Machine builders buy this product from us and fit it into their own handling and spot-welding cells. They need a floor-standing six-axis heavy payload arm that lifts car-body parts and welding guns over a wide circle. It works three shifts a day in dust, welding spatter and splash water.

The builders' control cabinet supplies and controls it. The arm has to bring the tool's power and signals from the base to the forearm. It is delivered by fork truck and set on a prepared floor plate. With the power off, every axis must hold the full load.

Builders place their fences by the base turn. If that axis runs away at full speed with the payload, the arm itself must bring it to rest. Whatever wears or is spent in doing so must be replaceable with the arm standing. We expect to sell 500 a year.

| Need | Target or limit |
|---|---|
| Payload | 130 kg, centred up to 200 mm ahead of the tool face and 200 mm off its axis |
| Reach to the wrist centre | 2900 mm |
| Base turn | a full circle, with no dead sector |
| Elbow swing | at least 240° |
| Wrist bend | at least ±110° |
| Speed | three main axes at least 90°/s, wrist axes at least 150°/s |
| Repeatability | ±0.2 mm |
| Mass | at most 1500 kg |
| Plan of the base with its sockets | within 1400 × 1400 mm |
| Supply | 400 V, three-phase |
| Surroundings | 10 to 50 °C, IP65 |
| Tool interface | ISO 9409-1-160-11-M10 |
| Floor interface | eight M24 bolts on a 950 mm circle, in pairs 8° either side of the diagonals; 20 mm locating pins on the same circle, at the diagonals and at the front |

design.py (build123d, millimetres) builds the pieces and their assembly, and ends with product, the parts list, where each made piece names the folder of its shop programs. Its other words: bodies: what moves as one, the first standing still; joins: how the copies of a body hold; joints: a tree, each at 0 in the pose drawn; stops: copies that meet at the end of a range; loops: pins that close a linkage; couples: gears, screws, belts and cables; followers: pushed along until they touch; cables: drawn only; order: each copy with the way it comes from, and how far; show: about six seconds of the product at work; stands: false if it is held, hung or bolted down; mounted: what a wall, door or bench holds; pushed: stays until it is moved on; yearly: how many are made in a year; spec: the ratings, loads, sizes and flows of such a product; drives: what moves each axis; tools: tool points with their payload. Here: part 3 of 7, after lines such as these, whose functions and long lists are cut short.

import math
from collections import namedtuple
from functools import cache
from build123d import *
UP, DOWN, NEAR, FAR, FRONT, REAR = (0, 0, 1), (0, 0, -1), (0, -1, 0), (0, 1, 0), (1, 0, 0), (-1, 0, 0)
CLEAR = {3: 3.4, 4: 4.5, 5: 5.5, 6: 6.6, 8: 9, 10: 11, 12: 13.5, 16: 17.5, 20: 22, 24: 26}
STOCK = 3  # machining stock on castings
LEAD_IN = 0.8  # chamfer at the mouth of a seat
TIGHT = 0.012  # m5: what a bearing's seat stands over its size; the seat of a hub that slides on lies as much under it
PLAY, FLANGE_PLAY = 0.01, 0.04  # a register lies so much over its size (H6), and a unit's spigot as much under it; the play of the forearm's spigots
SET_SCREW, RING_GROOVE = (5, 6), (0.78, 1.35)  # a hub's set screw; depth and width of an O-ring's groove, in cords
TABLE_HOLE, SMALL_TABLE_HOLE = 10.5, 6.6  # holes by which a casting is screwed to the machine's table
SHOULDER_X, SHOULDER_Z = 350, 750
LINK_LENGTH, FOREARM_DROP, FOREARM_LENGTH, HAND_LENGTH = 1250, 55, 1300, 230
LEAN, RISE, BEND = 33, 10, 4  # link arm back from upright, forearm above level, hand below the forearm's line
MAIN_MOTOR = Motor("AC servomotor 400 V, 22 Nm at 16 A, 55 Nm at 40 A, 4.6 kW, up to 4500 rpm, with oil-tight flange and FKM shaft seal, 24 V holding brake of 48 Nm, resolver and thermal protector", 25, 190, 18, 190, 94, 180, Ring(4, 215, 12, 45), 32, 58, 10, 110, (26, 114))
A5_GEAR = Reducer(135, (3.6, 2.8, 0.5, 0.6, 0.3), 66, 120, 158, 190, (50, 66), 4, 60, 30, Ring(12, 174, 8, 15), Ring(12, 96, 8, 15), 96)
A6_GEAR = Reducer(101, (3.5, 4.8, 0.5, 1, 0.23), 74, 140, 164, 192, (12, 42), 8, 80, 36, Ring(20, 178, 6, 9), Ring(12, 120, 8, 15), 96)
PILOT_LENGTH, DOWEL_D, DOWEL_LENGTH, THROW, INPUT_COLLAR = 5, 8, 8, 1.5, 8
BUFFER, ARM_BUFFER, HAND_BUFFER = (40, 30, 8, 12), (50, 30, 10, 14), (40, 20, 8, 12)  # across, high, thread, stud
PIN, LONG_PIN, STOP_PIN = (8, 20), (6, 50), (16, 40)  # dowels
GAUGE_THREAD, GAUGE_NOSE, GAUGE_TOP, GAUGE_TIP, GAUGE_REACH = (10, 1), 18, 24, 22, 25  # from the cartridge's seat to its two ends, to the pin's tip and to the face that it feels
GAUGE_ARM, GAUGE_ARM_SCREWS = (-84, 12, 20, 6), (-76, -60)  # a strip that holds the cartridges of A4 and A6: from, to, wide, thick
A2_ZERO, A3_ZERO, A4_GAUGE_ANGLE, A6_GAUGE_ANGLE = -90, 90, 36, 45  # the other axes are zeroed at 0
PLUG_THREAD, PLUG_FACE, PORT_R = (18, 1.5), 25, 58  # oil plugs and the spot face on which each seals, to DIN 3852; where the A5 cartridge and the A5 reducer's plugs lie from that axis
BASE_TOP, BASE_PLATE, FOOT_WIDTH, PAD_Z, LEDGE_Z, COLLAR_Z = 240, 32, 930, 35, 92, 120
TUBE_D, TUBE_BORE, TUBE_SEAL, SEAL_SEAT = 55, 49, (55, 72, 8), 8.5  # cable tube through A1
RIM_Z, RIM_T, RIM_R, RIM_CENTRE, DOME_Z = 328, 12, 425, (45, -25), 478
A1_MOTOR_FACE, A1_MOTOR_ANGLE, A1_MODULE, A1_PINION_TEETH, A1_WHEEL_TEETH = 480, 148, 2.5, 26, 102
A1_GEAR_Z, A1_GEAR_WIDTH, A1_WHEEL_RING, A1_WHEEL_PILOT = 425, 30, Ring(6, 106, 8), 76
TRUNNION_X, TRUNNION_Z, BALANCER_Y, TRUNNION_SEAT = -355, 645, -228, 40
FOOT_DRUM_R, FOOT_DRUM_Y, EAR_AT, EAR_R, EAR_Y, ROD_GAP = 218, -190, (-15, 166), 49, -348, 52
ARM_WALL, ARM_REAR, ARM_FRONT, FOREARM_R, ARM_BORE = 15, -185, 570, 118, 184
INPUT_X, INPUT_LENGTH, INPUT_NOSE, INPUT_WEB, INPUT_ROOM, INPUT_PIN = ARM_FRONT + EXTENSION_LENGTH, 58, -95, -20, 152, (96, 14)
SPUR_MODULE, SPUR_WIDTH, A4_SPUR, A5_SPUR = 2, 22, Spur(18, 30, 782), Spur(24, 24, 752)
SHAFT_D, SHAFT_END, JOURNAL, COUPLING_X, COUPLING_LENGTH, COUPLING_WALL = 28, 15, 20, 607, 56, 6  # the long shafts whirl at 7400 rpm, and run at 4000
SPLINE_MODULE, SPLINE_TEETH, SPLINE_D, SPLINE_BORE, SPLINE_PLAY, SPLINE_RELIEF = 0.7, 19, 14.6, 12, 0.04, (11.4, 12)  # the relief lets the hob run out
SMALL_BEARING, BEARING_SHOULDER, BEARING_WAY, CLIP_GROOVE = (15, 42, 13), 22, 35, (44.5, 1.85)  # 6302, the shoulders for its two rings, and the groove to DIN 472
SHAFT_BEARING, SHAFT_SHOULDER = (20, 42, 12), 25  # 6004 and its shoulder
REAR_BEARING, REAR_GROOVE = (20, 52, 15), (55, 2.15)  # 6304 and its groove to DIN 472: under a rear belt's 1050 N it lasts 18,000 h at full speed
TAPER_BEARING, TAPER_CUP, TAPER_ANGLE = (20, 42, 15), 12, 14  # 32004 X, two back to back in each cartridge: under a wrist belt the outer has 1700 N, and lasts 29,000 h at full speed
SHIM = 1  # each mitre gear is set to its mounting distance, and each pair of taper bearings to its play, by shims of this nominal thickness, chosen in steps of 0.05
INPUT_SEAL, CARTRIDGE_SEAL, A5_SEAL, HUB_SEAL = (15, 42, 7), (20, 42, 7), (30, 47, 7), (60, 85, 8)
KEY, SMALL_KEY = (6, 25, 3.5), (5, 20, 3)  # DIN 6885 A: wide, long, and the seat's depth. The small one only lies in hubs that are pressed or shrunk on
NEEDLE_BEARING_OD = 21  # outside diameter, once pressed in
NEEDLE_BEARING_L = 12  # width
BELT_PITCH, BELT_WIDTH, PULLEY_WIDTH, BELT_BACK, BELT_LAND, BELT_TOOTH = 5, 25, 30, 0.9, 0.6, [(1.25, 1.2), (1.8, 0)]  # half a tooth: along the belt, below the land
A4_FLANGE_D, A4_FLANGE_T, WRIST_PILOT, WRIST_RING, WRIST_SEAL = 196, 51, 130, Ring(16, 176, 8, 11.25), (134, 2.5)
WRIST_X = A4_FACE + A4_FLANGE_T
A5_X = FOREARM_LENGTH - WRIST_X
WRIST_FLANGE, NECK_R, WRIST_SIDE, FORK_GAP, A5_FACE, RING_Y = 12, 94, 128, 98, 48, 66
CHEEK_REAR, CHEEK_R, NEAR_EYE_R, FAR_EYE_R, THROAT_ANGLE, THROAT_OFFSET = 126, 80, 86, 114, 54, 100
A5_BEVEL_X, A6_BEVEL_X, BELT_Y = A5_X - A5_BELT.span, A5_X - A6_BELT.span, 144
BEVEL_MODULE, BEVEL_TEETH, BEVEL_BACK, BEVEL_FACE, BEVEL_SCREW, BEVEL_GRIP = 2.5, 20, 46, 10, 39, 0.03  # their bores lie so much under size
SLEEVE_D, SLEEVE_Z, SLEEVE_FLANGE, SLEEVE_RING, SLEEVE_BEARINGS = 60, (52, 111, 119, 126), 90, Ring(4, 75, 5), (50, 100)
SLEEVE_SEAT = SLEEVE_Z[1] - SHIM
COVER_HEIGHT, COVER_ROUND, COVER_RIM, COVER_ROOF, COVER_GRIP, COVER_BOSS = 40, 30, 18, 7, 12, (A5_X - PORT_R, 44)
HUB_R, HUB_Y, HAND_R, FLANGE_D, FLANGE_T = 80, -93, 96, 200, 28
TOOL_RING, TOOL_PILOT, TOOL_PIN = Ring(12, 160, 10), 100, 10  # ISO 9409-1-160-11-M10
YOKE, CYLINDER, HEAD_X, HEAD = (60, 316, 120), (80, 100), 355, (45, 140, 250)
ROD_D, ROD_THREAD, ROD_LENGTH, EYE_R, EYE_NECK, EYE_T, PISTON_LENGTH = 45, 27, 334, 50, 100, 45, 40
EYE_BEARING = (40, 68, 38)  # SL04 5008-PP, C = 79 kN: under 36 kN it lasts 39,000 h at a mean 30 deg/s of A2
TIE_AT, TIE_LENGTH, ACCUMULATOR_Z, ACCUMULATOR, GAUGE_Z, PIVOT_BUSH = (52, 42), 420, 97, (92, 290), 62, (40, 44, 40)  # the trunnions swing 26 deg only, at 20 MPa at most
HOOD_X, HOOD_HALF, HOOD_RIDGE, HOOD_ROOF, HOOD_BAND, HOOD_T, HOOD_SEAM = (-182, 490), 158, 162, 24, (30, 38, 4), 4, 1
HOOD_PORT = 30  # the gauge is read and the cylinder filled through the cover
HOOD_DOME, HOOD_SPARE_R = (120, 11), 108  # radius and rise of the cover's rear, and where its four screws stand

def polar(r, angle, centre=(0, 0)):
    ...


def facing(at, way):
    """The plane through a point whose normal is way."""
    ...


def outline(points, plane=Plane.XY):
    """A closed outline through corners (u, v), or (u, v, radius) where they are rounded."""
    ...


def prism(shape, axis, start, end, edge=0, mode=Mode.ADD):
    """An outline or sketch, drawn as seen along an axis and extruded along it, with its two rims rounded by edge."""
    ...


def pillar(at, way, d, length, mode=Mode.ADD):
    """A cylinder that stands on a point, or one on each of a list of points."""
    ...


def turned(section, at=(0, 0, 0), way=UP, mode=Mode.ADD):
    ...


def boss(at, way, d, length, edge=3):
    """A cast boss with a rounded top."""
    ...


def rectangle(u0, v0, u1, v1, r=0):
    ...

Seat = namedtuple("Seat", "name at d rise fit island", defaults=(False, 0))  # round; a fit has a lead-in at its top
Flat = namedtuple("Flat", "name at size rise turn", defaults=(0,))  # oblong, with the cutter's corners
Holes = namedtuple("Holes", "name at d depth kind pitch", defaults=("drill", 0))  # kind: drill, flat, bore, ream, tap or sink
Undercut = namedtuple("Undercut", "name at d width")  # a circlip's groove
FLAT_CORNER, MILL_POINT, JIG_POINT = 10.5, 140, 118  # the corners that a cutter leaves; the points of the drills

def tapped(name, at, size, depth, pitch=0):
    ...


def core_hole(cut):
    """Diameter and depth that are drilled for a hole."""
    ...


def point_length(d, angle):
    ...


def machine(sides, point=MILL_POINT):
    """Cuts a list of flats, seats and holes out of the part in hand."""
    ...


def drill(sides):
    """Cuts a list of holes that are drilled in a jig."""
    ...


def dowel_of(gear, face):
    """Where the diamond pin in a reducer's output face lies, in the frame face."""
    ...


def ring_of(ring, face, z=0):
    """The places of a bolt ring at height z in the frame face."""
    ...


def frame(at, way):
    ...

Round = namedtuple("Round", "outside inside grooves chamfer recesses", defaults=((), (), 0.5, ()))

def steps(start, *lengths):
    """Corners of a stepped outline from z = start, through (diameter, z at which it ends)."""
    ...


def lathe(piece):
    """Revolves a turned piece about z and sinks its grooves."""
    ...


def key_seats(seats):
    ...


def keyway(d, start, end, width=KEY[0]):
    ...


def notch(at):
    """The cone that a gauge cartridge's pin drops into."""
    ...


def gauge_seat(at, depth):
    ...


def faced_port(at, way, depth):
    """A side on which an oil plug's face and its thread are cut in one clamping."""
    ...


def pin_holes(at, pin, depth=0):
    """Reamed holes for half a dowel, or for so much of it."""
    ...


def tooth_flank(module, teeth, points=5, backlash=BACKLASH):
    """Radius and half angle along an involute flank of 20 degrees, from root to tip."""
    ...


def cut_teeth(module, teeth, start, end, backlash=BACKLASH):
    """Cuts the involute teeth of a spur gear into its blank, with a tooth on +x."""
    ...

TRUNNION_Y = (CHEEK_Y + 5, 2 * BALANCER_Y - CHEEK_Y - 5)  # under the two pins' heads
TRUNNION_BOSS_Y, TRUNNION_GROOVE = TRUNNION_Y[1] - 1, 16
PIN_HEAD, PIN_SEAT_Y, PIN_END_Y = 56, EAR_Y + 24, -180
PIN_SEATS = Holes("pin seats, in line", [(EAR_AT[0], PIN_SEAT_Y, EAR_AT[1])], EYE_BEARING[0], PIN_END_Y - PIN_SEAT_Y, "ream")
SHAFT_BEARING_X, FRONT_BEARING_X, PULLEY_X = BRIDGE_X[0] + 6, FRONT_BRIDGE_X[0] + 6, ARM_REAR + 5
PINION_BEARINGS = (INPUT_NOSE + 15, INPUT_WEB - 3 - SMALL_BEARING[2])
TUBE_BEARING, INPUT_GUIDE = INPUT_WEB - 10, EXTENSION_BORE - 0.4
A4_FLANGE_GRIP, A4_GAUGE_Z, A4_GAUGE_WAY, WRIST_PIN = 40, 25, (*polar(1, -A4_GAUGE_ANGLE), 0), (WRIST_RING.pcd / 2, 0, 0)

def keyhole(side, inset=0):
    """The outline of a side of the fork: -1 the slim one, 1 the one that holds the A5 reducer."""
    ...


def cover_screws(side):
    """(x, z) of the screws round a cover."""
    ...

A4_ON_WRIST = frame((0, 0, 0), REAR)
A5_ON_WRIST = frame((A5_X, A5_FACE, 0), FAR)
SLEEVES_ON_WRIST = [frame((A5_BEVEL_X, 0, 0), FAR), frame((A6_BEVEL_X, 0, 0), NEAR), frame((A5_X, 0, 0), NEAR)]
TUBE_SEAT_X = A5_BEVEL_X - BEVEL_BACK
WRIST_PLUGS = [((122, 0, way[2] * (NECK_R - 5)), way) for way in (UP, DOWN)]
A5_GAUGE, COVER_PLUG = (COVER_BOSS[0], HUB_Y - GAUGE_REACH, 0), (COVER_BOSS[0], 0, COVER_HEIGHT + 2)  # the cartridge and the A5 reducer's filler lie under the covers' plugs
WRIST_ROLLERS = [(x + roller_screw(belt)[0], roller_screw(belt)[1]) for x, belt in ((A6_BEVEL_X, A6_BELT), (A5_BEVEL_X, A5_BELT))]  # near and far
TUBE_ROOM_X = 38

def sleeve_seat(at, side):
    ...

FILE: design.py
WRIST_SIDES = [
    (REAR, [Seat("A4 face", (0, 0, 0), A4_FLANGE_D + 8, STOCK + 1),
            Seat("A4 pilot", (6, 0, 0), WRIST_PILOT, 6, True),
            Seat("tube bearing seat", (TUBE_SEAT_X + SHIM, 0, 0), 62, TUBE_SEAT_X + SHIM - TUBE_ROOM_X, True),
            Undercut("circlip groove", (TUBE_SEAT_X - 17 - SHIM, 0, 0), 65, 2.15),
            tapped("A4 screws", ring_of(WRIST_RING, A4_ON_WRIST), 8, WRIST_FLANGE + 3),
            pin_holes([(A4_ON_WRIST * Pos(WRIST_PIN)).position], PIN)]),
    (FAR, [Flat("cover face", (250, WRIST_SIDE, 0), (440, 250), STOCK + 1),
           Seat("A5 flange", (A5_X, FORK_GAP, 0), A5_GEAR.flange + 2, WRIST_SIDE - FORK_GAP),
           Seat("A5 register", (A5_X, RING_Y - 1, 0), A5_GEAR.body + PLAY, FORK_GAP - RING_Y + 1, True),
           *sleeve_seat(SLEEVES_ON_WRIST[0], 1),
           tapped("A5 screws", ring_of(A5_GEAR.case_ring, A5_ON_WRIST, A5_GEAR.flange_z[0]), 8, 17),
           tapped("cover and tensioner screws", [(x, WRIST_SIDE, -z) for x, z in (*cover_screws(1), WRIST_ROLLERS[1])], 6, 16)]),
    (NEAR, [Flat("cover face", (235, -WRIST_SIDE, 0), (410, 196), STOCK + 1),
            *sleeve_seat(SLEEVES_ON_WRIST[1], -1), *sleeve_seat(SLEEVES_ON_WRIST[2], -1),
            tapped("cover and tensioner screws", [(x, -WRIST_SIDE, z) for x, z in (*cover_screws(-1), WRIST_ROLLERS[0])], 6, 16),
            Holes("gauge face", [(A5_GAUGE[0], -WRIST_SIDE, 0)], 18, WRIST_SIDE + A5_GAUGE[1], "flat"), gauge_seat(A5_GAUGE, 2 - A5_GAUGE[1] - FORK_GAP)]),
    *[faced_port(at, way, 34) for at, way in WRIST_PLUGS]]
CHEEK_HOLES, CHEEK_SINK = [(x, z) for x in (192, 226) for z in (-46, 46)], 10  # they take the table's screws, and stoppers close them
NECK_HOLES, NECK_SINK = [polar(82, a + side * 22.5) for a in (90, 270) for side in (-1, 1)], 8
WRIST_TABLE = [*[(way, [Holes("table screw holes", [(x, y, z) for y, z in NECK_HOLES], SMALL_TABLE_HOLE, 84)]) for way, x in ((REAR, NECK_SINK), (FRONT, 168))],
               *[(way, [Holes("table screw holes", [(x, way[1] * (WRIST_SIDE - CHEEK_SINK), z) for x, z in CHEEK_HOLES], SMALL_TABLE_HOLE, 56)]) for way in (NEAR, FAR)]]


def wrist_body_casting():
    slope = math.tan(math.radians(THROAT_ANGLE))
    apex = A5_X - THROAT_OFFSET / math.sin(math.radians(THROAT_ANGLE))
    with BuildPart() as body:
        with BuildPart():  # the block between the two sides, with the throat in which the hand swings
            turned([(0, -STOCK), (A4_FLANGE_D / 2, -STOCK), (A4_FLANGE_D / 2, WRIST_FLANGE, 2), (NECK_R, WRIST_FLANGE), (NECK_R, 130, 200), (70, apex + 10), (0, apex + 10)], (0, 0, 0), FRONT)
            prism([(CHEEK_REAR - CHEEK_R + 1, CHEEK_R - 1, CHEEK_R - 1), (CHEEK_REAR - CHEEK_R + 1, 1 - CHEEK_R, CHEEK_R - 1), (apex + 10, 1 - CHEEK_R), (apex + 10, CHEEK_R - 1)], "y", -FORK_GAP - 1, FORK_GAP + 1)
            prism([(apex, 0, 12), (apex - 120 / slope, 120), (A5_X, 120), (A5_X, -120), (apex - 120 / slope, -120)], "y", -FORK_GAP - 2, FORK_GAP + 2, mode=Mode.SUBTRACT)
        prism(keyhole(-1), "y", -WRIST_SIDE - STOCK, -FORK_GAP, 2)
        prism(keyhole(1), "y", FORK_GAP, WRIST_SIDE + STOCK, 2)
        turned([(0, RING_Y), (FAR_EYE_R - 1, RING_Y, 10), (FAR_EYE_R - 1, FORK_GAP + 3), (0, FORK_GAP + 3)], (A5_X, 0, 0), FAR)
        prism(rectangle(A5_X + 100, -24, A5_X + FAR_EYE_R + 0.5, 24), "y", RING_Y + 11, WRIST_SIDE)  # a flat to stand on while its flange is milled
        turned([(0, 0), (9, 0), (9, 40, 7), (0, 40)], ring_of(WRIST_RING, A4_ON_WRIST, -WRIST_FLANGE), FRONT, Mode.SUBTRACT)  # flutes, in which the screws end
        turned([(0, -5), (WRIST_PILOT / 2 - STOCK, -5), (WRIST_PILOT / 2 - STOCK, 16, 20), (40, TUBE_ROOM_X, 6), (0, TUBE_ROOM_X)], (0, 0, 0), FRONT, Mode.SUBTRACT)
        pillar((TUBE_ROOM_X - 4, 0, 0), FRONT, 56, 60, Mode.SUBTRACT)
        prism([(TUBE_SEAT_X + 11, 60, 24), (TUBE_SEAT_X + 11, -60, 24), (apex - 11 - 60 / slope, -60, 12), (apex - 11, 0, 12), (apex - 11 - 60 / slope, 60, 12)], "y", -84, 84, 6, Mode.SUBTRACT)  # gear room
        for at in SLEEVES_ON_WRIST:
            pillar((at * Pos(0, 0, 75)).position, at.z_axis.direction, SLEEVE_D - 2 * STOCK, 60, Mode.SUBTRACT)
        for way in (NEAR, FAR):
            with Locations(facing((sum(x for x, _ in CHEEK_HOLES) / 4, way[1] * (WRIST_SIDE - CHEEK_SINK), 0), way)):
                Box(54, 112, 20, align=(Align.CENTER, Align.CENTER, Align.MIN), mode=Mode.SUBTRACT)
        pillar([(NECK_SINK, y, z) for y, z in NECK_HOLES], REAR, 16, 12, Mode.SUBTRACT)
        pillar((A5_X, RING_Y - 1, 0), FAR, A5_GEAR.body - 2 * STOCK, 70, Mode.SUBTRACT)
        pillar((A5_X, FORK_GAP + STOCK, 0), FAR, A5_GEAR.flange - 4, 40, Mode.SUBTRACT)
    return body.part


def make_wrist_body():
    with BuildPart() as body:
        add(wrist_body_casting())
        machine(WRIST_SIDES)
        drill(WRIST_TABLE)
    return body.part


def cover_sides(side):
    """A cover lies with its joint face on z = 0."""
    return [(DOWN, [Flat("joint face", (250, 0, 0), (440, 250), STOCK + 1)]),
            (UP, [Holes("spot faces", [(x, y, COVER_GRIP + 2) for x, y in cover_screws(side)], 12, 2, "flat"),
                  Holes("screws", [(x, y, COVER_GRIP) for x, y in cover_screws(side)], CLEAR[6], COVER_GRIP + 0.5, "flat"),
                  *faced_port(COVER_PLUG, UP, COVER_ROOF + 5)[1]])]


def cover_casting(side):
    with BuildPart() as cover:
        extrude(Plane.XY.offset(-STOCK) * keyhole(side), amount=COVER_HEIGHT + STOCK, dir=UP)
        fillet(cover.edges().group_by(Axis.Z)[-1], COVER_ROUND)
        boss((COVER_BOSS[0], 0, COVER_HEIGHT - 2), UP, COVER_BOSS[1], 4 + STOCK, 2)
        with BuildPart(mode=Mode.SUBTRACT) as room:
            extrude(Plane.XY.offset(-STOCK - 1) * keyhole(side, COVER_RIM + 1), amount=COVER_HEIGHT - COVER_ROOF + STOCK + 1, dir=UP)
            fillet(room.edges().group_by(Axis.Z)[-1], COVER_ROUND - COVER_RIM)
        with BuildSketch(Plane.XY.offset(COVER_GRIP + 2)) as notches:  # for the screw heads
            for x, y in cover_screws(side):
                with Locations(Pos(x, y) * Rot(0, 0, math.degrees(math.atan2(y, x - min(max(x, CHEEK_REAR), A5_X)))) * Pos(10, 0)):
                    SlotCenterToCenter(20, 14)
        extrude(notches.sketch, amount=COVER_HEIGHT, mode=Mode.SUBTRACT)
    return cover.part


def side_cover(side):
    with BuildPart() as cover:
        add(cover_casting(side))
        machine(cover_sides(side))
    return cover.part


def make_a6_belt_cover():
    return side_cover(-1)


def make_a5_belt_cover():
    return side_cover(1)


# The cap shuts the A5 reducer off from the belt. It lies under that reducer's screws, and has its z
CAP_Z = (A5_GEAR.length - 2, A5_GEAR.length + 6, A5_GEAR.length + 10)
A5_CAP = Round(steps(CAP_Z[0], ((A5_GEAR.core + A5_GEAR.body) / 2 - FLANGE_PLAY, A5_GEAR.length), (A5_GEAR.flange, CAP_Z[1]), (150, CAP_Z[2])),
               steps(CAP_Z[0], (A5_SEAL[0] + 6, CAP_Z[2] - A5_SEAL[2]), (A5_SEAL[1], CAP_Z[2])))
CAP_PLUGS = [(x, 0, CAP_Z[2]) for x in (-PORT_R, PORT_R)]
CAP_JIG = [(UP, [Holes("screws", ring_of(A5_GEAR.case_ring, Pos(), CAP_Z[1]), CLEAR[8], CAP_Z[1] - A5_GEAR.length + 1), tapped("plugs", CAP_PLUGS, GAUGE_THREAD[0], CAP_Z[2] - CAP_Z[0] + 2, GAUGE_THREAD[1])])]


def make_a5_reducer_cap():
    with BuildPart() as cap:
        lathe(A5_CAP)
        drill(CAP_JIG)
    return cap.part


# The swing housing has its origin at the wrist's centre, and x toward the tool flange.
A6_FACE = HAND_LENGTH - FLANGE_T
HAND_FRONT, HAND_FLOOR = A6_FACE - A6_GEAR.flange_z[1], A6_FACE - A6_GEAR.length - 2
A5_ON_HAND = frame((0, A5_FACE, 0), FAR)
A6_ON_HAND = frame((A6_FACE, 0, 0), REAR)
SLEEVE_ON_HAND = frame((0, 0, 0), FRONT)
HUB_BEARING = (60, 85, 13)  # carries the slim side of the fork
HUB_BEARING_Y = HUB_Y + 2 + HUB_SEAL[2] + HUB_BEARING[2]
TOOL_FLANGE_STEP = (FLANGE_D - 6, 12)
A6_GAUGE_WAY, HAND_PORT_WAY = (0, *polar(1, A6_GAUGE_ANGLE)), (0, *polar(1, 225))
A6_GAUGE_ARM = frame((A6_FACE + TOOL_FLANGE_STEP[1] / 2, *polar(TOOL_FLANGE_STEP[0] / 2 + GAUGE_REACH - GAUGE_ARM[3], A6_GAUGE_ANGLE)), A6_GAUGE_WAY)
# One plug opens into the gear room, and the other into a passage that joins this to the back of the A6 reducer
HAND_PLUGS = [((-HUB_R + 4, -18, 0), REAR), ((106, *polar(HAND_R - 4, 225)), HAND_PORT_WAY)]
HAND_PASSAGE = (HAND_FLOOR, *polar(57, 225))
HAND_BUFFERS = [((98, 0, way[2] * (THROAT_OFFSET - 0.5 - HAND_BUFFER[1])), way) for way in (UP, DOWN)]  # they meet the fork's throat
HAND_PAD = (120, 146, 34, HAND_R + 1)  # a pad with two threads for the tool's hose: from, to, half its height, and its face
HAND_SIDES = [
    (FRONT, [Seat("A6 flange face", (HAND_FRONT, 0, 0), 2 * HAND_R + 6, STOCK + 1),
             Seat("A6 register", (HAND_FLOOR, 0, 0), A6_GEAR.body + PLAY, HAND_FRONT - HAND_FLOOR, True),
             Seat("cartridge flange", (SLEEVE_SEAT, 0, 0), SLEEVE_FLANGE + 6, HAND_FLOOR - SLEEVE_SEAT),
             Seat("cartridge seat", (84, 0, 0), SLEEVE_D, SLEEVE_SEAT - 84, True),
             tapped("A6 screws", ring_of(A6_GEAR.case_ring, A6_ON_HAND, A6_GEAR.flange_z[1]), 6, 18),
             tapped("cartridge screws", ring_of(SLEEVE_RING, SLEEVE_ON_HAND, SLEEVE_SEAT), 5, 15)]),
    (FAR, [Seat("A5 face", (0, A5_FACE, 0), 2 * HUB_R + 6, STOCK + 1),
           Seat("A5 pilot", (0, A5_FACE - 6, 0), A5_GEAR.pilot + PLAY, 6, True),
           tapped("A5 screws", ring_of(A5_GEAR.output_ring, A5_ON_HAND), 8, 32),
           Holes("dowel", dowel_of(A5_GEAR, A5_ON_HAND), DOWEL_D, DOWEL_LENGTH + 2, "ream")]),
    (NEAR, [Seat("face toward the fork", (0, HUB_Y, 0), 2 * FAR_EYE_R, HAND_PAD[3] + HUB_Y + STOCK + 1),
            Seat("bearing seat", (0, HUB_BEARING_Y, 0), HUB_BEARING[1] - TIGHT, HUB_BEARING_Y - HUB_Y, True)])]
HAND_PORTS = [faced_port(at, way, depth) for (at, way), depth in zip(HAND_PLUGS, (23, 18))]

HAND_JIG = [(NEAR, [tapped("hose holder", [(sum(HAND_PAD[:2]) / 2, -HAND_PAD[3], side * (HAND_PAD[2] - 10)) for side in (-1, 1)], 6, 10)]), (HAND_PORT_WAY, [Holes("oil way", [HAND_PLUGS[1][0]], 10, 35)]),
            (FRONT, [Holes("passage", [HAND_PASSAGE], 12, 48)]), (NEAR, notch((-PORT_R, HUB_Y, 0))),
            *[(way, [tapped("buffer", [at], HAND_BUFFER[2], HAND_BUFFER[3] + 2)]) for at, way in HAND_BUFFERS],
            (A6_GAUGE_WAY, [tapped("gauge arm", [(A6_GAUGE_ARM * Pos(x, 0, 0)).position for x in GAUGE_ARM_SCREWS], 6, 13)])]


def swing_housing_casting():
    with BuildPart() as housing:
        turned([(0, 10), (70, 10), (HAND_R, 84, 30), (HAND_R, HAND_FRONT + STOCK), (0, HAND_FRONT + STOCK)], (0, 0, 0), FRONT)
        pillar((0, RING_Y - 5, 0), FAR, 2 * FAR_EYE_R + 10, 50, Mode.SUBTRACT)
        turned([(0, -HAND_PAD[3] - STOCK), (HUB_R, -HAND_PAD[3] - STOCK, 10), (HUB_R, A5_FACE + STOCK), (0, A5_FACE + STOCK)], (0, 0, 0), FAR)
        pillar((0, A5_FACE + STOCK, 0), FAR, 2 * HUB_R + 10, 50, Mode.SUBTRACT)
        pad = outline(rectangle(GAUGE_ARM[0], -1 - GAUGE_ARM[2] / 2, HAND_FRONT - 1 - A6_GAUGE_ARM.position.X, GAUGE_ARM[2] / 2 + 1, 4))
        extrude(A6_GAUGE_ARM * pad, amount=26, dir=-Vector(A6_GAUGE_WAY))
        prism([(-58, -56, 54), (88, -56, 20), (88, 56, 20), (-58, 56, 54)], "y", -56, 20, 8, Mode.SUBTRACT)  # gear room
        prism(rectangle(HAND_PAD[0], -HAND_PAD[2], HAND_PAD[1], HAND_PAD[2], 6), "y", -HAND_PAD[3], -HUB_R)
        for at, way in HAND_BUFFERS:
            pillar(at, way, HAND_BUFFER[0] + 8, 24, Mode.SUBTRACT)
        pillar((0, -50, 0), NEAR, HUB_BEARING[1] - 2 * STOCK, 60, Mode.SUBTRACT)
        pillar((12, 0, 0), FRONT, SLEEVE_D + 4, 76, Mode.SUBTRACT)
        pillar((80, 0, 0), FRONT, SLEEVE_D - 2 * STOCK, 40, Mode.SUBTRACT)
        pillar((SLEEVE_SEAT + STOCK, 0, 0), FRONT, SLEEVE_FLANGE, 40, Mode.SUBTRACT)
        pillar((HAND_FLOOR + STOCK, 0, 0), FRONT, A6_GEAR.body - 2 * STOCK, 60, Mode.SUBTRACT)
    return housing.part


def make_swing_housing():
    with BuildPart() as housing:
        add(swing_housing_casting())
        machine(HAND_SIDES + HAND_PORTS)
        drill(HAND_JIG)
    return housing.part


END_CAP = (50, 7)  # shuts the A6 reducer off from the tool
TOOL_FLANGE = Round(steps(0, TOOL_FLANGE_STEP, (FLANGE_D, FLANGE_T)), steps(0, (A6_GEAR.pilot + PLAY, 6), (END_CAP[0], FLANGE_T - 8), (TOOL_PILOT, FLANGE_T)), (), 1)
FLANGE_SIDES = [(UP, [Holes("screw heads", ring_of(A6_GEAR.output_ring, Pos(), FLANGE_T), 14.5, 16, "flat")])]
FLANGE_JIG = [(UP, [tapped("tool screws", ring_of(TOOL_RING, Pos(), FLANGE_T)[1:], TOOL_RING.size, FLANGE_T + 3),
                    Holes("screws", ring_of(A6_GEAR.output_ring, Pos(), FLANGE_T), CLEAR[8], FLANGE_T + 1),
                    Holes("tool pin", ring_of(TOOL_RING, Pos(), FLANGE_T)[:1], TOOL_PIN, 10, "ream")]),
              (DOWN, [Holes("dowel", dowel_of(A6_GEAR, Pos()), DOWEL_D, DOWEL_LENGTH + 2, "ream")]),
              ((*polar(1, A6_GAUGE_ANGLE), 0), notch((*polar(TOOL_FLANGE_STEP[0] / 2, A6_GAUGE_ANGLE), TOOL_FLANGE_STEP[1] / 2)))]


def make_tool_flange():
    with BuildPart() as flange:
        lathe(TOOL_FLANGE)
        machine(FLANGE_SIDES)
        drill(FLANGE_JIG)
    return flange.part


# ---------------------------------------------------------------- Counterbalance
LINK_AT = Pos(SHOULDER_X, 0, SHOULDER_Z) * Rot(0, -90 - LEAN, 0)
PIN_AT = (LINK_AT * Pos(EAR_AT[0], BALANCER_Y, EAR_AT[1])).position
EYE_X = math.hypot(PIN_AT.X - TRUNNION_X, PIN_AT.Z - TRUNNION_Z)
TIES = [(u * TIE_AT[0], v * TIE_AT[1]) for u in (-1, 1) for v in (-1, 1)]
REGISTER, TIE_DEPTH = 6, 36  # depths to which the cylinder sits in yoke and head, and the tie rods in the yoke
HOOD_SCREW_Z, HOOD_STAY_X = 40, HEAD_X + HEAD[0] / 2
HOOD_STAY = HOOD_HALF - HOOD_T - HEAD[1] / 2
YOKE_SIDES = [(FRONT, [Seat("cylinder register", (YOKE[0] / 2 - REGISTER, 0, 0), CYLINDER[1], REGISTER, True),
                       tapped("tie rods", [(YOKE[0] / 2, y, z) for y, z in TIES], 16, TIE_DEPTH)]),
              *[(way, [Holes("bush seat", [(0, way[1] * YOKE[1] / 2, 0)], PIVOT_BUSH[1], PIVOT_BUSH[2], "bore"),
                       tapped("cover screws", [(0, way[1] * YOKE[1] / 2, z) for z in (-HOOD_SCREW_Z, HOOD_SCREW_Z)], 5, 12)]) for way in (NEAR, FAR)]]
PORT_THREAD, BREATHER_AT = (12, 1.5), (-YOKE[0] / 2, 0, 0)
YOKE_JIG = [(REAR, [Holes("air way", [BREATHER_AT], 8, YOKE[0]), tapped("breather", [BREATHER_AT], PORT_THREAD[0], 15, PORT_THREAD[1])])]


def make_yoke():
    with BuildPart() as yoke:
        Box(*YOKE)
        machine(YOKE_SIDES)
        drill(YOKE_JIG)
    return yoke.part


TUBE_LENGTH = HEAD_X - YOKE[0] / 2 + 2 * REGISTER
CYLINDER_TUBE = Round(steps(0, (CYLINDER[1] - 0.08, TUBE_LENGTH)), steps(0, (CYLINDER[0], TUBE_LENGTH)), (), LEAD_IN)


def make_cylinder_tube():
    with BuildPart() as tube:
        lathe(CYLINDER_TUBE)
    return tube.part


# The head joins the room in front of the piston to both accumulators, the gauge, the filling valve, the bursting disc and the pressure switch. Its x = 0 is its rear face.
OIL_WAY, OIL_PORT_Z, ACCUMULATOR_THREAD = 8, 33, (22, 1.5)
ROD_SEAL, ROD_BUSH, ROD_WIPER, HEAD_RING = (45, 55, 7), (45, 50, 20), (45, 55, 7), (86, 2.5)
WIPER_X, BURST_AT = HEAD[0] - ROD_WIPER[2], (HEAD[0] / 2, HEAD[1] / 2, GAUGE_Z)
SWITCH_AT, SWITCH_LENGTH, SWITCH_CABLE = (HEAD[0] / 2, HEAD[1] / 2, -GAUGE_Z), 40, 5
HEAD_SIDES = [
    (REAR, [Seat("cylinder register", (REGISTER, 0, 0), CYLINDER[1], REGISTER, True),
            Seat("O-ring groove", (REGISTER + 1.9, 0, 0), HEAD_RING[0] + 6.8, 1.9, False, HEAD_RING[0]),
            Holes("rod way", [(REGISTER, 0, 0)], ROD_D + 0.6, HEAD[0] - REGISTER + 1, "flat"),
            Seat("rod seal seat", (REGISTER + ROD_SEAL[2] + 1, 0, 0), ROD_SEAL[1], ROD_SEAL[2] + 1, True),
            Holes("tie rods", [(0, y, z) for y, z in TIES], CLEAR[16], HEAD[0] + 1),
            Holes("oil ports", [(REGISTER, 0, z) for z in (-OIL_PORT_Z, OIL_PORT_Z)], OIL_WAY, 16),
            tapped("accumulators", [(0, 0, z) for z in (-ACCUMULATOR_Z, ACCUMULATOR_Z)], ACCUMULATOR_THREAD[0], 20, ACCUMULATOR_THREAD[1])]),
    (FRONT, [Seat("wiper seat", (WIPER_X, 0, 0), ROD_WIPER[1], ROD_WIPER[2], True), Seat("rod bush seat", (WIPER_X - ROD_BUSH[2], 0, 0), ROD_BUSH[1], ROD_BUSH[2], True)])]
HEAD_JIG = [*[(way, [Holes("oil way", [(HEAD[0] / 2, 0, way[2] * HEAD[2] / 2)], OIL_WAY + 1, HEAD[2] / 2 - OIL_PORT_Z + 2),
                     tapped("plug", [(HEAD[0] / 2, 0, way[2] * HEAD[2] / 2)], PLUG_THREAD[0], 15, PLUG_THREAD[1])]) for way in (UP, DOWN)],
            (NEAR, [Holes("oil ways", [(HEAD[0] / 2, -HEAD[1] / 2, z) for z in (-GAUGE_Z, GAUGE_Z)], 6, HEAD[1] / 2),
                    tapped("gauge and valve", [(HEAD[0] / 2, -HEAD[1] / 2, z) for z in (-GAUGE_Z, GAUGE_Z)], PORT_THREAD[0], 15, PORT_THREAD[1])]),
            (FAR, [Holes("oil ways", [BURST_AT, SWITCH_AT], 6, HEAD[1] / 2), tapped("bursting disc and pressure switch", [BURST_AT, SWITCH_AT], PORT_THREAD[0], 15, PORT_THREAD[1])]),
            *[(way, [tapped("cover stay", [(HEAD[0] / 2, way[1] * HEAD[1] / 2, 0)], 5, 12)]) for way in (NEAR, FAR)]]


def make_cylinder_head():
    with BuildPart() as head:
        Box(*HEAD, align=(Align.MIN, Align.CENTER, Align.CENTER))
        machine(HEAD_SIDES)
        drill(HEAD_JIG)
    return head.part


# The rod is held by its flats while piston and eye are tightened to 350 Nm, with thread locker: 72 kN of preload against a pull of 65 at most.
# A self-locking nut then locks the piston, and a set screw in the long relief the eye.
ROD_NUT, ROD_FLATS, EYE_LOCK = (41, 13.5, 2.5), (36, 24, 4), (8, 12, 7.5)  # across, high, collar; across, long, from the shoulder; thread, long, from the eye's face
ROD_ENDS, ROD_RELIEF, EYE_RELIEF, ROD_ROOT, ROD_PLAY = (PISTON_LENGTH + 20, 42), 4, 12, 24, 0.08  # half of the play is taken by the chrome
ROD_SPIGOT, SPIGOT_RING, SPIGOT_GROOVE = (32, 12), (27, 2.5), (28, -7.2, 3.4)  # the piston is centred and sealed on it, so that no oil reaches the thread
PISTON_ROD = Round(steps(-ROD_ENDS[0], (ROD_THREAD, -ROD_SPIGOT[1]), (ROD_SPIGOT[0] - 0.04, 0), (ROD_D - ROD_PLAY, ROD_LENGTH), (ROD_THREAD, ROD_LENGTH + ROD_ENDS[1])), (),
                   [(ROD_ROOT, -ROD_SPIGOT[1] - ROD_RELIEF, ROD_RELIEF), SPIGOT_GROOVE, (ROD_ROOT, ROD_LENGTH, EYE_RELIEF)], 1.5)
ROD_SIDES = [(way, [Flat("spanner flat", (0, way[1] * ROD_FLATS[0] / 2, ROD_LENGTH - ROD_FLATS[2] - ROD_FLATS[1] / 2), (ROD_D + 25, ROD_FLATS[1]), ROD_D / 2)]) for way in (NEAR, FAR)]
GUIDE_BAND, PISTON_SEAL = (77, 5, 10), (64.5, 22, 6.3)  # their grooves, the seal's to ISO 7425-1: across, from, wide
PISTON = Round(steps(0, (CYLINDER[0] - 0.6, PISTON_LENGTH)), steps(0, (ROD_THREAD, PISTON_LENGTH - ROD_SPIGOT[1]), (ROD_SPIGOT[0], PISTON_LENGTH)), [GUIDE_BAND, PISTON_SEAL], 1)
PISTON_JIG = [(DOWN, [Holes("spanner holes", [(x, 0, 0) for x in (-25, 25)], 6, 8)])]


def make_piston_rod():
    with BuildPart() as rod:
        lathe(PISTON_ROD)
        machine(ROD_SIDES)
    return rod.part


def make_piston():
    with BuildPart() as piston:
        lathe(PISTON)
        drill(PISTON_JIG)
    return piston.part


EYE_HALF, EYE_DEPTH, NIPPLE_THREAD = 25, ROD_ENDS[1] + 4, (8, 1)
EYE_OUTLINE = [(-EYE_NECK, -EYE_HALF), (-64, -EYE_HALF, 30), (-12, -EYE_R, EYE_R), (EYE_R, -EYE_R, EYE_R), (EYE_R, EYE_R, EYE_R), (-12, EYE_R, EYE_R), (-64, EYE_HALF, 30), (-EYE_NECK, EYE_HALF)]
EYE_SIDES = [(UP, [Seat("bearing seat", (0, 0, -0.5), EYE_BEARING[1] - 2 * TIGHT, EYE_T + 0.5, True)]),
             (REAR, [Flat("face for the rod's shoulder", (-EYE_NECK, 0, EYE_T / 2), (2 * EYE_HALF + 24, EYE_T + 24), STOCK), tapped("piston rod", [(-EYE_NECK, 0, EYE_T / 2)], ROD_THREAD, EYE_DEPTH, 2)])]
NIPPLE_AT, EYE_LOCK_AT = (0, EYE_R, EYE_T / 2), (EYE_LOCK[2] - EYE_NECK, EYE_HALF, EYE_T / 2)
EYE_JIG = [(FAR, [tapped("grease nipple", [NIPPLE_AT], NIPPLE_THREAD[0], EYE_R - EYE_BEARING[1] / 2 + 2, NIPPLE_THREAD[1]), tapped("set screw", [EYE_LOCK_AT], EYE_LOCK[0], EYE_HALF - ROD_THREAD / 2 + 3)])]


def make_rod_eye():
    with BuildPart() as eye:
        prism(EYE_OUTLINE, "z", 0, EYE_T)
        machine(EYE_SIDES)
        drill(EYE_JIG)
    return eye.part


TRUNNION_GAP = BALANCER_Y - YOKE[1] / 2 - TRUNNION_Y[0]
TRUNNION_PIN = Round(steps(-5, (66, 0), (TRUNNION_SEAT - 0.04, TRUNNION_GAP + PIVOT_BUSH[2] - 0.3)), (), [(TRUNNION_SEAT - 4, TRUNNION_GROOVE - 5, 10)], 1)
# The eye pin's screw draws its end on to the conical floor of its seat. Its head stands clear, so that the two ears aren't pulled together
EYE_PIN_HEAD, EYE_PIN_CONE = (-6, -1), (37, 17)  # the head's two faces; the diameters between which the end bears
PIN_HOLE_D, PIN_HOLE_DEPTH = core_hole(PIN_SEATS)
EYE_PIN_END = [(d, PIN_HOLE_DEPTH + point_length(PIN_HOLE_D - d, JIG_POINT)) for d in EYE_PIN_CONE]
EYE_PIN = Round(steps(EYE_PIN_HEAD[0], (PIN_HEAD, EYE_PIN_HEAD[1]), (EYE_BEARING[0] - TIGHT, PIN_SEATS.depth - 2)) + EYE_PIN_END, steps(EYE_PIN_HEAD[0], (CLEAR[12], EYE_PIN_END[1][1])), (), 1)


def make_trunnion_pin():
    with BuildPart() as pin:
        lathe(TRUNNION_PIN)
    return pin.part


def make_eye_pin():
    with BuildPart() as pin:
        lathe(EYE_PIN)
    return pin.part


HOOD_SPARES = [((HOOD_X[0] + HOOD_SPARE_R * HOOD_DOME[1] / HOOD_DOME[0], *polar(HOOD_SPARE_R, a)), Vector(-HOOD_DOME[0], *polar(HOOD_DOME[1], a)).normalized()) for a in (135, 225)]
HOOD_JIG = [*[(way, [Holes("screw", [Vector(at) + way], CLEAR[6], HOOD_T + 2)]) for at, way in HOOD_SPARES],
            (NEAR, [Holes("trunnion", [(0, -HOOD_HALF - 5, 0)], TRUNNION_SEAT + 3, 12),
                    Holes("screws", [(x, -HOOD_HALF - 5, z) for x, z in ((0, -HOOD_SCREW_Z), (0, HOOD_SCREW_Z), (HOOD_STAY_X, 0))], CLEAR[5], 12),
                    Holes("gauge and valve", [(HOOD_STAY_X, -HOOD_HALF - 5, z) for z in (-GAUGE_Z, GAUGE_Z)], HOOD_PORT, 12)]),
            (FRONT, [Holes("way for the rod", [(HOOD_X[1] + 1, 0, 0)], 76, 12)]),
            (REAR, [Holes("way for the pressure switch's cable", [(HOOD_X[0] - 1, 0, 0)], 12, 8)])]


def hood_body(wall=0):
    """The six-sided cover of the counterbalance as one solid, or the room so far inside it."""
    roof = math.radians(HOOD_ROOF)

    def hexagon(x, out):
        half, ridge, r = HOOD_HALF + out - wall, HOOD_RIDGE + (out - wall) / math.cos(roof), 20 + out - wall
        eave = ridge - half * math.tan(roof)
        return outline([(0, -ridge, r + 60), (half, -eave, r), (half, eave, r), (0, ridge, r + 60), (-half, eave, r), (-half, -eave, r)], Plane.YZ.offset(x))

    top, foot, out = HOOD_BAND
    with BuildPart() as hood:
        loft([hexagon(x, step) for x, step in ((HOOD_X[0] - 10, 0), (wall / 4 - foot, 0), (wall / 4 - top, out), (top - wall / 4, out), (foot - wall / 4, 0), (HOOD_X[1] + 10, 0))], ruled=True)
        rear, front = HOOD_X[0] + wall, HOOD_X[1] - wall
        turned([(0, rear), (HOOD_DOME[0] - wall / 4, rear + HOOD_DOME[1], 20 - wall), (220, rear + 38 + wall / 20), (220, front - 84 - wall / 30), (96 - wall / 2, front - 56 + wall / 10, 14 + wall), (56 - wall / 2, front - 5, 12 - wall), (0, front + wall / 5)], (0, 0, 0), FRONT, Mode.INTERSECT)
        fillet([e for e in hood.edges() if e.geom_type != GeomType.LINE and math.hypot(e.center().Y, e.center().Z) > 130 and not -foot - 1 < e.center().X < foot + 1], 9 - wall)
    return hood.part


def make_balancer_cover():
    with BuildPart() as cover:
        add(hood_body())
        add(hood_body(HOOD_T), mode=Mode.SUBTRACT)
        split(bisect_by=Plane.XZ.offset(HOOD_SEAM / 2), keep=Keep.TOP)
        drill(HOOD_JIG)
    return cover.part


# ---------------------------------------------------------------- Gears, shafts and cartridges
A1_WHEEL_WEB, A1_PINION_Z, END_PLATE, PULLEY_WASHER = 18, (6, 23, MAIN_MOTOR.shaft_length + 1), (13, 40, 8), (8.4, 28, 5)
A1_WHEEL = Round(steps(0, (A1_MODULE * (A1_WHEEL_TEETH + 2), A1_GEAR_WIDTH)), steps(0, (A1_WHEEL_PILOT, A1_WHEEL_WEB), (216, A1_GEAR_WIDTH)))
A1_WHEEL_JIG = [(UP, [Holes("screws", ring_of(A1_WHEEL_RING, Pos(), A1_WHEEL_WEB), CLEAR[8], A1_WHEEL_WEB + 1)])]
A1_PINION = Round(steps(A1_PINION_Z[0], (48, A1_PINION_Z[1]), (A1_MODULE * (A1_PINION_TEETH + 2), A1_PINION_Z[2])), steps(A1_PINION_Z[0], (MAIN_MOTOR.shaft, A1_PINION_Z[2])))


def make_a1_wheel():
    with BuildPart() as wheel:
        lathe(A1_WHEEL)
        cut_teeth(A1_MODULE, A1_WHEEL_TEETH, 0, A1_GEAR_WIDTH)
        drill(A1_WHEEL_JIG)
    return wheel.part


def make_a1_pinion():
    with BuildPart() as pinion:
        lathe(A1_PINION)
        cut_teeth(A1_MODULE, A1_PINION_TEETH, *A1_PINION_Z[1:])
        keyway(MAIN_MOTOR.shaft, A1_PINION_Z[0], A1_PINION_Z[2], MAIN_MOTOR.key)
    return pinion.part


CABLE_TUBE = Round(steps(BASE_TOP - 28, (TUBE_D, 456), (TUBE_D + 0.08, DOME_Z), (TUBE_D + 6, DOME_Z + 4)), steps(BASE_TOP - 28, (TUBE_BORE, DOME_Z + 4)), (), LEAD_IN)


def make_cable_tube():
    with BuildPart() as tube:
        lathe(CABLE_TUBE)
    return tube.part


# The shafts in the forearm have z = 0 where the arm has x = 0.
SHAFT_JOINT = COUPLING_X + COUPLING_LENGTH / 2
MOTOR_COUPLING_X = ARM_REAR + 2
MOTOR_JOINT = MOTOR_COUPLING_X + COUPLING_LENGTH / 2
A4_INPUT, A5_TUBE_D, TUBE_JOURNAL, A5_TUBE_BORE = (38, 29.5), 28, 25, 16
GROOVE_15, GROOVE_20, GROOVE_25 = (14.3, 1.1), (19, 1.3), (23.9, 1.3)  # DIN 471
FRONT_CLIP_X = FRONT_BEARING_X + SHAFT_BEARING[2]
FRONT_SPLINE, WRIST_SPLINE = (COUPLING_X + SPLINE_RELIEF[1], SHAFT_JOINT - 1), (SHAFT_JOINT + 1, COUPLING_X + COUPLING_LENGTH)
FRONT_END = [(SHAFT_D, FRONT_BEARING_X - 4), (SHAFT_SHOULDER, FRONT_BEARING_X), (JOURNAL + TIGHT, FRONT_CLIP_X + GROOVE_20[1] / 2), (JOURNAL - TIGHT, COUPLING_X), (SPLINE_D, FRONT_SPLINE[1])]
FRONT_GROOVES = [(GROOVE_20[0], FRONT_CLIP_X, GROOVE_20[1]), (SPLINE_RELIEF[0], COUPLING_X, SPLINE_RELIEF[1])]
OUTER_SHAFT = Round(steps(PULLEY_X + 1, (JOURNAL - TIGHT, SHAFT_BEARING_X), (JOURNAL + TIGHT, SHAFT_BEARING_X + REAR_BEARING[2]), *FRONT_END), (), FRONT_GROOVES)
OUTER_JIG = [(DOWN, [tapped("pulley screw", [(0, 0, PULLEY_X + 1)], 8, 20)])]
MIDDLE_SHAFT = Round(steps(MOTOR_JOINT + 1, (JOURNAL - TIGHT, MOTOR_COUPLING_X + COUPLING_LENGTH), *FRONT_END), (), FRONT_GROOVES)
OUTER_KEYS, MIDDLE_KEYS = [(JOURNAL, PULLEY_X + PULLEY_WIDTH / 2, KEY)], [(JOURNAL, MOTOR_JOINT + 14.5, KEY)]
CLIP_X = INPUT_X + PINION_BEARINGS[0]
INPUT_TRACK_X = INPUT_X + INPUT_NOSE + 3  # the wrist's three input shafts are hard from here on, under their seals' lips
CARTRIDGE_TRACK = (SLEEVE_Z[3] - CARTRIDGE_SEAL[2], SLEEVE_Z[3])  # and a bevel shaft under its seal
SPACER_X, PINION_SHOULDER_X = (INPUT_X + z + SMALL_BEARING[2] for z in PINION_BEARINGS)
A4_BEARING_X = PINION_SHOULDER_X - SHAFT_BEARING[2]  # the A4 pinion reaches out past the A5 wheel, so its front journal is the thicker one, in a 6004
PINION_SPACER, A4_PINION_SPACER = PINION_BEARINGS[1] - PINION_BEARINGS[0] - SMALL_BEARING[2], A4_BEARING_X - SPACER_X
PULLEY_SPACER = SHAFT_BEARING_X - PULLEY_X - PULLEY_WIDTH
INNER_CLIP_X, SLEEVE_CLIP_Z = CLIP_X + SMALL_BEARING[2] + SHIM, SLEEVE_BEARINGS[1] + TAPER_BEARING[2] + SHIM
CUP_BACKS = (SLEEVE_BEARINGS[0] + TAPER_BEARING[2], SLEEVE_BEARINGS[1])  # each cup of a cartridge lies against a circlip
GEAR_1_X, GEAR_2_X = WRIST_X + TUBE_SEAT_X, WRIST_X + A6_BEVEL_X + BEVEL_BACK
SPLINED_END = steps(WRIST_SPLINE[0], (SPLINE_D, WRIST_SPLINE[1] + SPLINE_RELIEF[1]))
PLUG_IN, PLUG_IN_RELIEF = SPLINED_END[1][1] + 1, (SPLINE_RELIEF[0], WRIST_SPLINE[1], SPLINE_RELIEF[1])  # a short cone leads the seal and the bearing on
INNER_SHAFT = Round(SPLINED_END + steps(PLUG_IN, (SHAFT_END - TIGHT, CLIP_X - SHIM - GROOVE_15[1] / 2), (SHAFT_END + TIGHT, INNER_CLIP_X + GROOVE_15[1] / 2), (SHAFT_END - TIGHT, GEAR_2_X + 4)), (),
                    [PLUG_IN_RELIEF, *[(GROOVE_15[0], z, GROOVE_15[1]) for z in (CLIP_X - SHIM - GROOVE_15[1], INNER_CLIP_X, GEAR_2_X)]])
INNER_KEYS = [(SHAFT_END, GEAR_2_X - 13, SMALL_KEY)]
TUBE_NOSE, NOSE_PLAY = GEAR_2_X - 28.5, 0.04  # the tube runs on to the inner shaft's gear, and carries it on two needle bearings
NEEDLE_X = (TUBE_NOSE - 2 * NEEDLE_BEARING_L - 0.5, TUBE_NOSE - NEEDLE_BEARING_L - 0.5)
A5_TUBE = Round(steps(INPUT_X + TUBE_BEARING - 1, (TUBE_JOURNAL + TIGHT, A5_SPUR.x + SPUR_WIDTH), (A5_TUBE_D, GEAR_1_X - 17), (TUBE_JOURNAL + TIGHT, GEAR_1_X + 27),
                      (TUBE_JOURNAL - NOSE_PLAY, TUBE_NOSE)), steps(INPUT_X + TUBE_BEARING - 1, (A5_TUBE_BORE, NEEDLE_X[0]), (NEEDLE_BEARING_OD - TIGHT, TUBE_NOSE)),
                [(GROOVE_25[0], A5_SPUR.x - GROOVE_25[1], GROOVE_25[1])])
TUBE_KEYS = [(TUBE_JOURNAL, A5_SPUR.x + SPUR_WIDTH / 2, SMALL_KEY)]
BEVEL_SHAFT = Round(steps(18, (JOURNAL - TIGHT, BEVEL_BACK), (SHAFT_SHOULDER, SLEEVE_BEARINGS[0]), (JOURNAL + TIGHT, SLEEVE_CLIP_Z + GROOVE_20[1] / 2), (JOURNAL - TIGHT, BELT_Y + PULLEY_WIDTH / 2)),
                    (), [(GROOVE_20[0], SLEEVE_CLIP_Z, GROOVE_20[1])])
BEVEL_KEYS = [(JOURNAL, BEVEL_BACK - 13.5, KEY), (JOURNAL, BELT_Y, KEY)]


def keyed_shaft(shaft, keys, spline=None, jig=()):
    with BuildPart() as part:
        lathe(shaft)
        key_seats(keys)
        if spline:
            cut_teeth(SPLINE_MODULE, SPLINE_TEETH, *spline, SPLINE_PLAY)
        drill(jig)
    return part.part


def make_outer_drive_shaft():
    return keyed_shaft(OUTER_SHAFT, OUTER_KEYS, FRONT_SPLINE, OUTER_JIG)


def make_middle_drive_shaft():
    return keyed_shaft(MIDDLE_SHAFT, MIDDLE_KEYS, FRONT_SPLINE)


def make_a6_inner_shaft():
    return keyed_shaft(INNER_SHAFT, INNER_KEYS, WRIST_SPLINE)


def make_a5_tube_shaft():
    return keyed_shaft(A5_TUBE, TUBE_KEYS)


def make_bevel_shaft():
    return keyed_shaft(BEVEL_SHAFT, BEVEL_KEYS)


PINION_JOURNALS = {A4_SPUR: [(SHAFT_END + TIGHT, SPACER_X + 1), (JOURNAL + TIGHT, PINION_SHOULDER_X), (SHAFT_SHOULDER, A4_SPUR.x)],
                   A5_SPUR: [(SHAFT_END + TIGHT, PINION_SHOULDER_X), (BEARING_SHOULDER, A5_SPUR.x)]}


def pinion_blank(spur):
    return Round(SPLINED_END + steps(PLUG_IN, (SHAFT_END - TIGHT, CLIP_X - GROOVE_15[1] / 2), *PINION_JOURNALS[spur],
                                     (SPUR_MODULE * (spur.pinion + 2), spur.x + SPUR_WIDTH)), (), [PLUG_IN_RELIEF, (GROOVE_15[0], CLIP_X - GROOVE_15[1], GROOVE_15[1])])


def pinion_shaft(spur):
    with BuildPart() as pinion:
        lathe(pinion_blank(spur))
        cut_teeth(SPUR_MODULE, spur.pinion, spur.x, spur.x + SPUR_WIDTH)
        cut_teeth(SPLINE_MODULE, SPLINE_TEETH, *WRIST_SPLINE, SPLINE_PLAY)
    return pinion.part


def make_a4_pinion():
    return pinion_shaft(A4_SPUR)


def make_a5_pinion():
    return pinion_shaft(A5_SPUR)


def wheel_blank(spur, bore):
    return Round(steps(0, (SPUR_MODULE * (spur.wheel + 2), SPUR_WIDTH)), steps(0, (bore, SPUR_WIDTH)))


def spur_wheel(spur, bore):
    with BuildPart() as wheel:
        lathe(wheel_blank(spur, bore))
        cut_teeth(SPUR_MODULE, spur.wheel, 0, SPUR_WIDTH)
        keyway(bore, 0, SPUR_WIDTH, SMALL_KEY[0])
    return wheel.part


def make_a4_wheel():
    return spur_wheel(A4_SPUR, A4_INPUT[0])


def make_a5_wheel():
    return spur_wheel(A5_SPUR, TUBE_JOURNAL)


# Each coupling is fast on its long shaft, and the wrist or the motor plugs in
SHAFT_COUPLING = Round(steps(0, (SHAFT_END + 2 * COUPLING_WALL, COUPLING_LENGTH)), steps(0, (SPLINE_BORE, COUPLING_LENGTH)), (), 1.5)
MOTOR_COUPLING = Round(steps(0, (JOURNAL + 2 * COUPLING_WALL, COUPLING_LENGTH)), steps(0, (JOURNAL, COUPLING_LENGTH)), (), LEAD_IN)
SPLINE_SCREW_Z, MOTOR_SCREW_Z = sum(FRONT_SPLINE) / 2 - COUPLING_X, 3 * COUPLING_LENGTH / 4


def coupling_jig(blank, z):
    return [(FAR, [tapped("set screw", [(0, blank.outside[0][0] / 2, z)], SET_SCREW[0], COUPLING_WALL + 3)])]


def spline_broach():
    """The corners of the broach for a spline's hub, with a tooth on +y."""
    flank = tooth_flank(SPLINE_MODULE, SPLINE_TEETH, 4, 0)
    return [polar(r, 90 + 360 * k / SPLINE_TEETH + side * a) for k in range(SPLINE_TEETH) for side in (-1, 1) for r, a in flank[::-side]]


def make_shaft_coupling():
    with BuildPart() as sleeve:
        lathe(SHAFT_COUPLING)
        prism(spline_broach(), "z", 0, COUPLING_LENGTH, mode=Mode.SUBTRACT)
        drill(coupling_jig(SHAFT_COUPLING, SPLINE_SCREW_Z))
    return sleeve.part


def make_motor_coupling():
    with BuildPart() as sleeve:
        lathe(MOTOR_COUPLING)
        keyway(JOURNAL, 0, COUPLING_LENGTH)
        drill(coupling_jig(MOTOR_COUPLING, MOTOR_SCREW_Z))
    return sleeve.part


BEVEL_SLEEVE = Round(steps(SLEEVE_Z[0], (SLEEVE_D - 0.04, SLEEVE_Z[1]), (SLEEVE_FLANGE, SLEEVE_Z[2]), (CARTRIDGE_SEAL[1] + 10, SLEEVE_Z[3])), steps(SLEEVE_Z[0], (TAPER_BEARING[1], SLEEVE_Z[3])),
                     recesses=[(CLIP_GROOVE[0], z, CLIP_GROOVE[1]) for z in (CUP_BACKS[0], CUP_BACKS[1] - CLIP_GROOVE[1])])
SLEEVE_JIG = [(UP, [Holes("screws", ring_of(SLEEVE_RING, Pos(), SLEEVE_Z[2]), CLEAR[5], SLEEVE_Z[2] - SLEEVE_Z[1] + 1)])]


def make_bevel_sleeve():
    with BuildPart() as sleeve:
        lathe(BEVEL_SLEEVE)
        drill(SLEEVE_JIG)
    return sleeve.part

def make_cartridge_shim():
    with BuildPart() as shim:
        turned(rectangle(SLEEVE_D / 2 + 0.2, 0, SLEEVE_FLANGE / 2, SHIM))
        pillar(ring_of(SLEEVE_RING, Pos()), UP, CLEAR[SLEEVE_RING.size], SHIM, Mode.SUBTRACT)
    return shim.part


# A gauge cartridge has z = 0 at its seat. A spring holds its pin back against an E-clip under the nose.
GAUGE_BORE, GAUGE_SPRING_Z, GAUGE_CLIP = 4, (2, 13), (3.2, 7, 0.6)
GAUGE_CLIP_Z = (-GAUGE_NOSE - GAUGE_CLIP[2], GAUGE_SPRING_Z[1])
GAUGE_CARTRIDGE = Round(steps(-GAUGE_NOSE, (GAUGE_THREAD[0], 0), (16, GAUGE_TOP)), steps(-GAUGE_NOSE, (GAUGE_BORE, GAUGE_TOP)), [(8.5, -2, 2)])
GAUGE_SIDES = [(UP, [Holes("spring chamber", [(0, 0, GAUGE_TOP)], 9, GAUGE_TOP - GAUGE_SPRING_Z[0], "flat"), tapped("plug", [(0, 0, GAUGE_TOP)], GAUGE_THREAD[0], 10, GAUGE_THREAD[1])])]
GAUGE_PIN = Round([(0.4, -GAUGE_TIP), *steps(1.8 - GAUGE_TIP, (GAUGE_BORE - 0.04, GAUGE_SPRING_Z[1] + 2))], (), [(GAUGE_CLIP[0], z - 0.02, GAUGE_CLIP[2] + 0.04) for z in GAUGE_CLIP_Z], 0.3)
GAUGE_ARM_JIG = [(UP, [Holes("screws", [(x, 0, GAUGE_ARM[3]) for x in GAUGE_ARM_SCREWS], CLEAR[6], GAUGE_ARM[3] + 1), Holes("screw heads", [(x, 0, GAUGE_ARM[3]) for x in GAUGE_ARM_SCREWS], 2.24 * 6, 0, "sink"),
                       gauge_seat((0, 0, GAUGE_ARM[3]), GAUGE_ARM[3] + 2)])]


def make_gauge_cartridge():
    with BuildPart() as cartridge:
        lathe(GAUGE_CARTRIDGE)
        machine(GAUGE_SIDES)
    return cartridge.part


def make_gauge_pin():
    with BuildPart() as pin:
        lathe(GAUGE_PIN)
    return pin.part


def make_gauge_arm():
    start, end, width, thickness = GAUGE_ARM
    with BuildPart() as arm:
        prism(rectangle(start, -width / 2, end, width / 2), "z", 0, thickness)
        drill(GAUGE_ARM_JIG)
    return arm.part
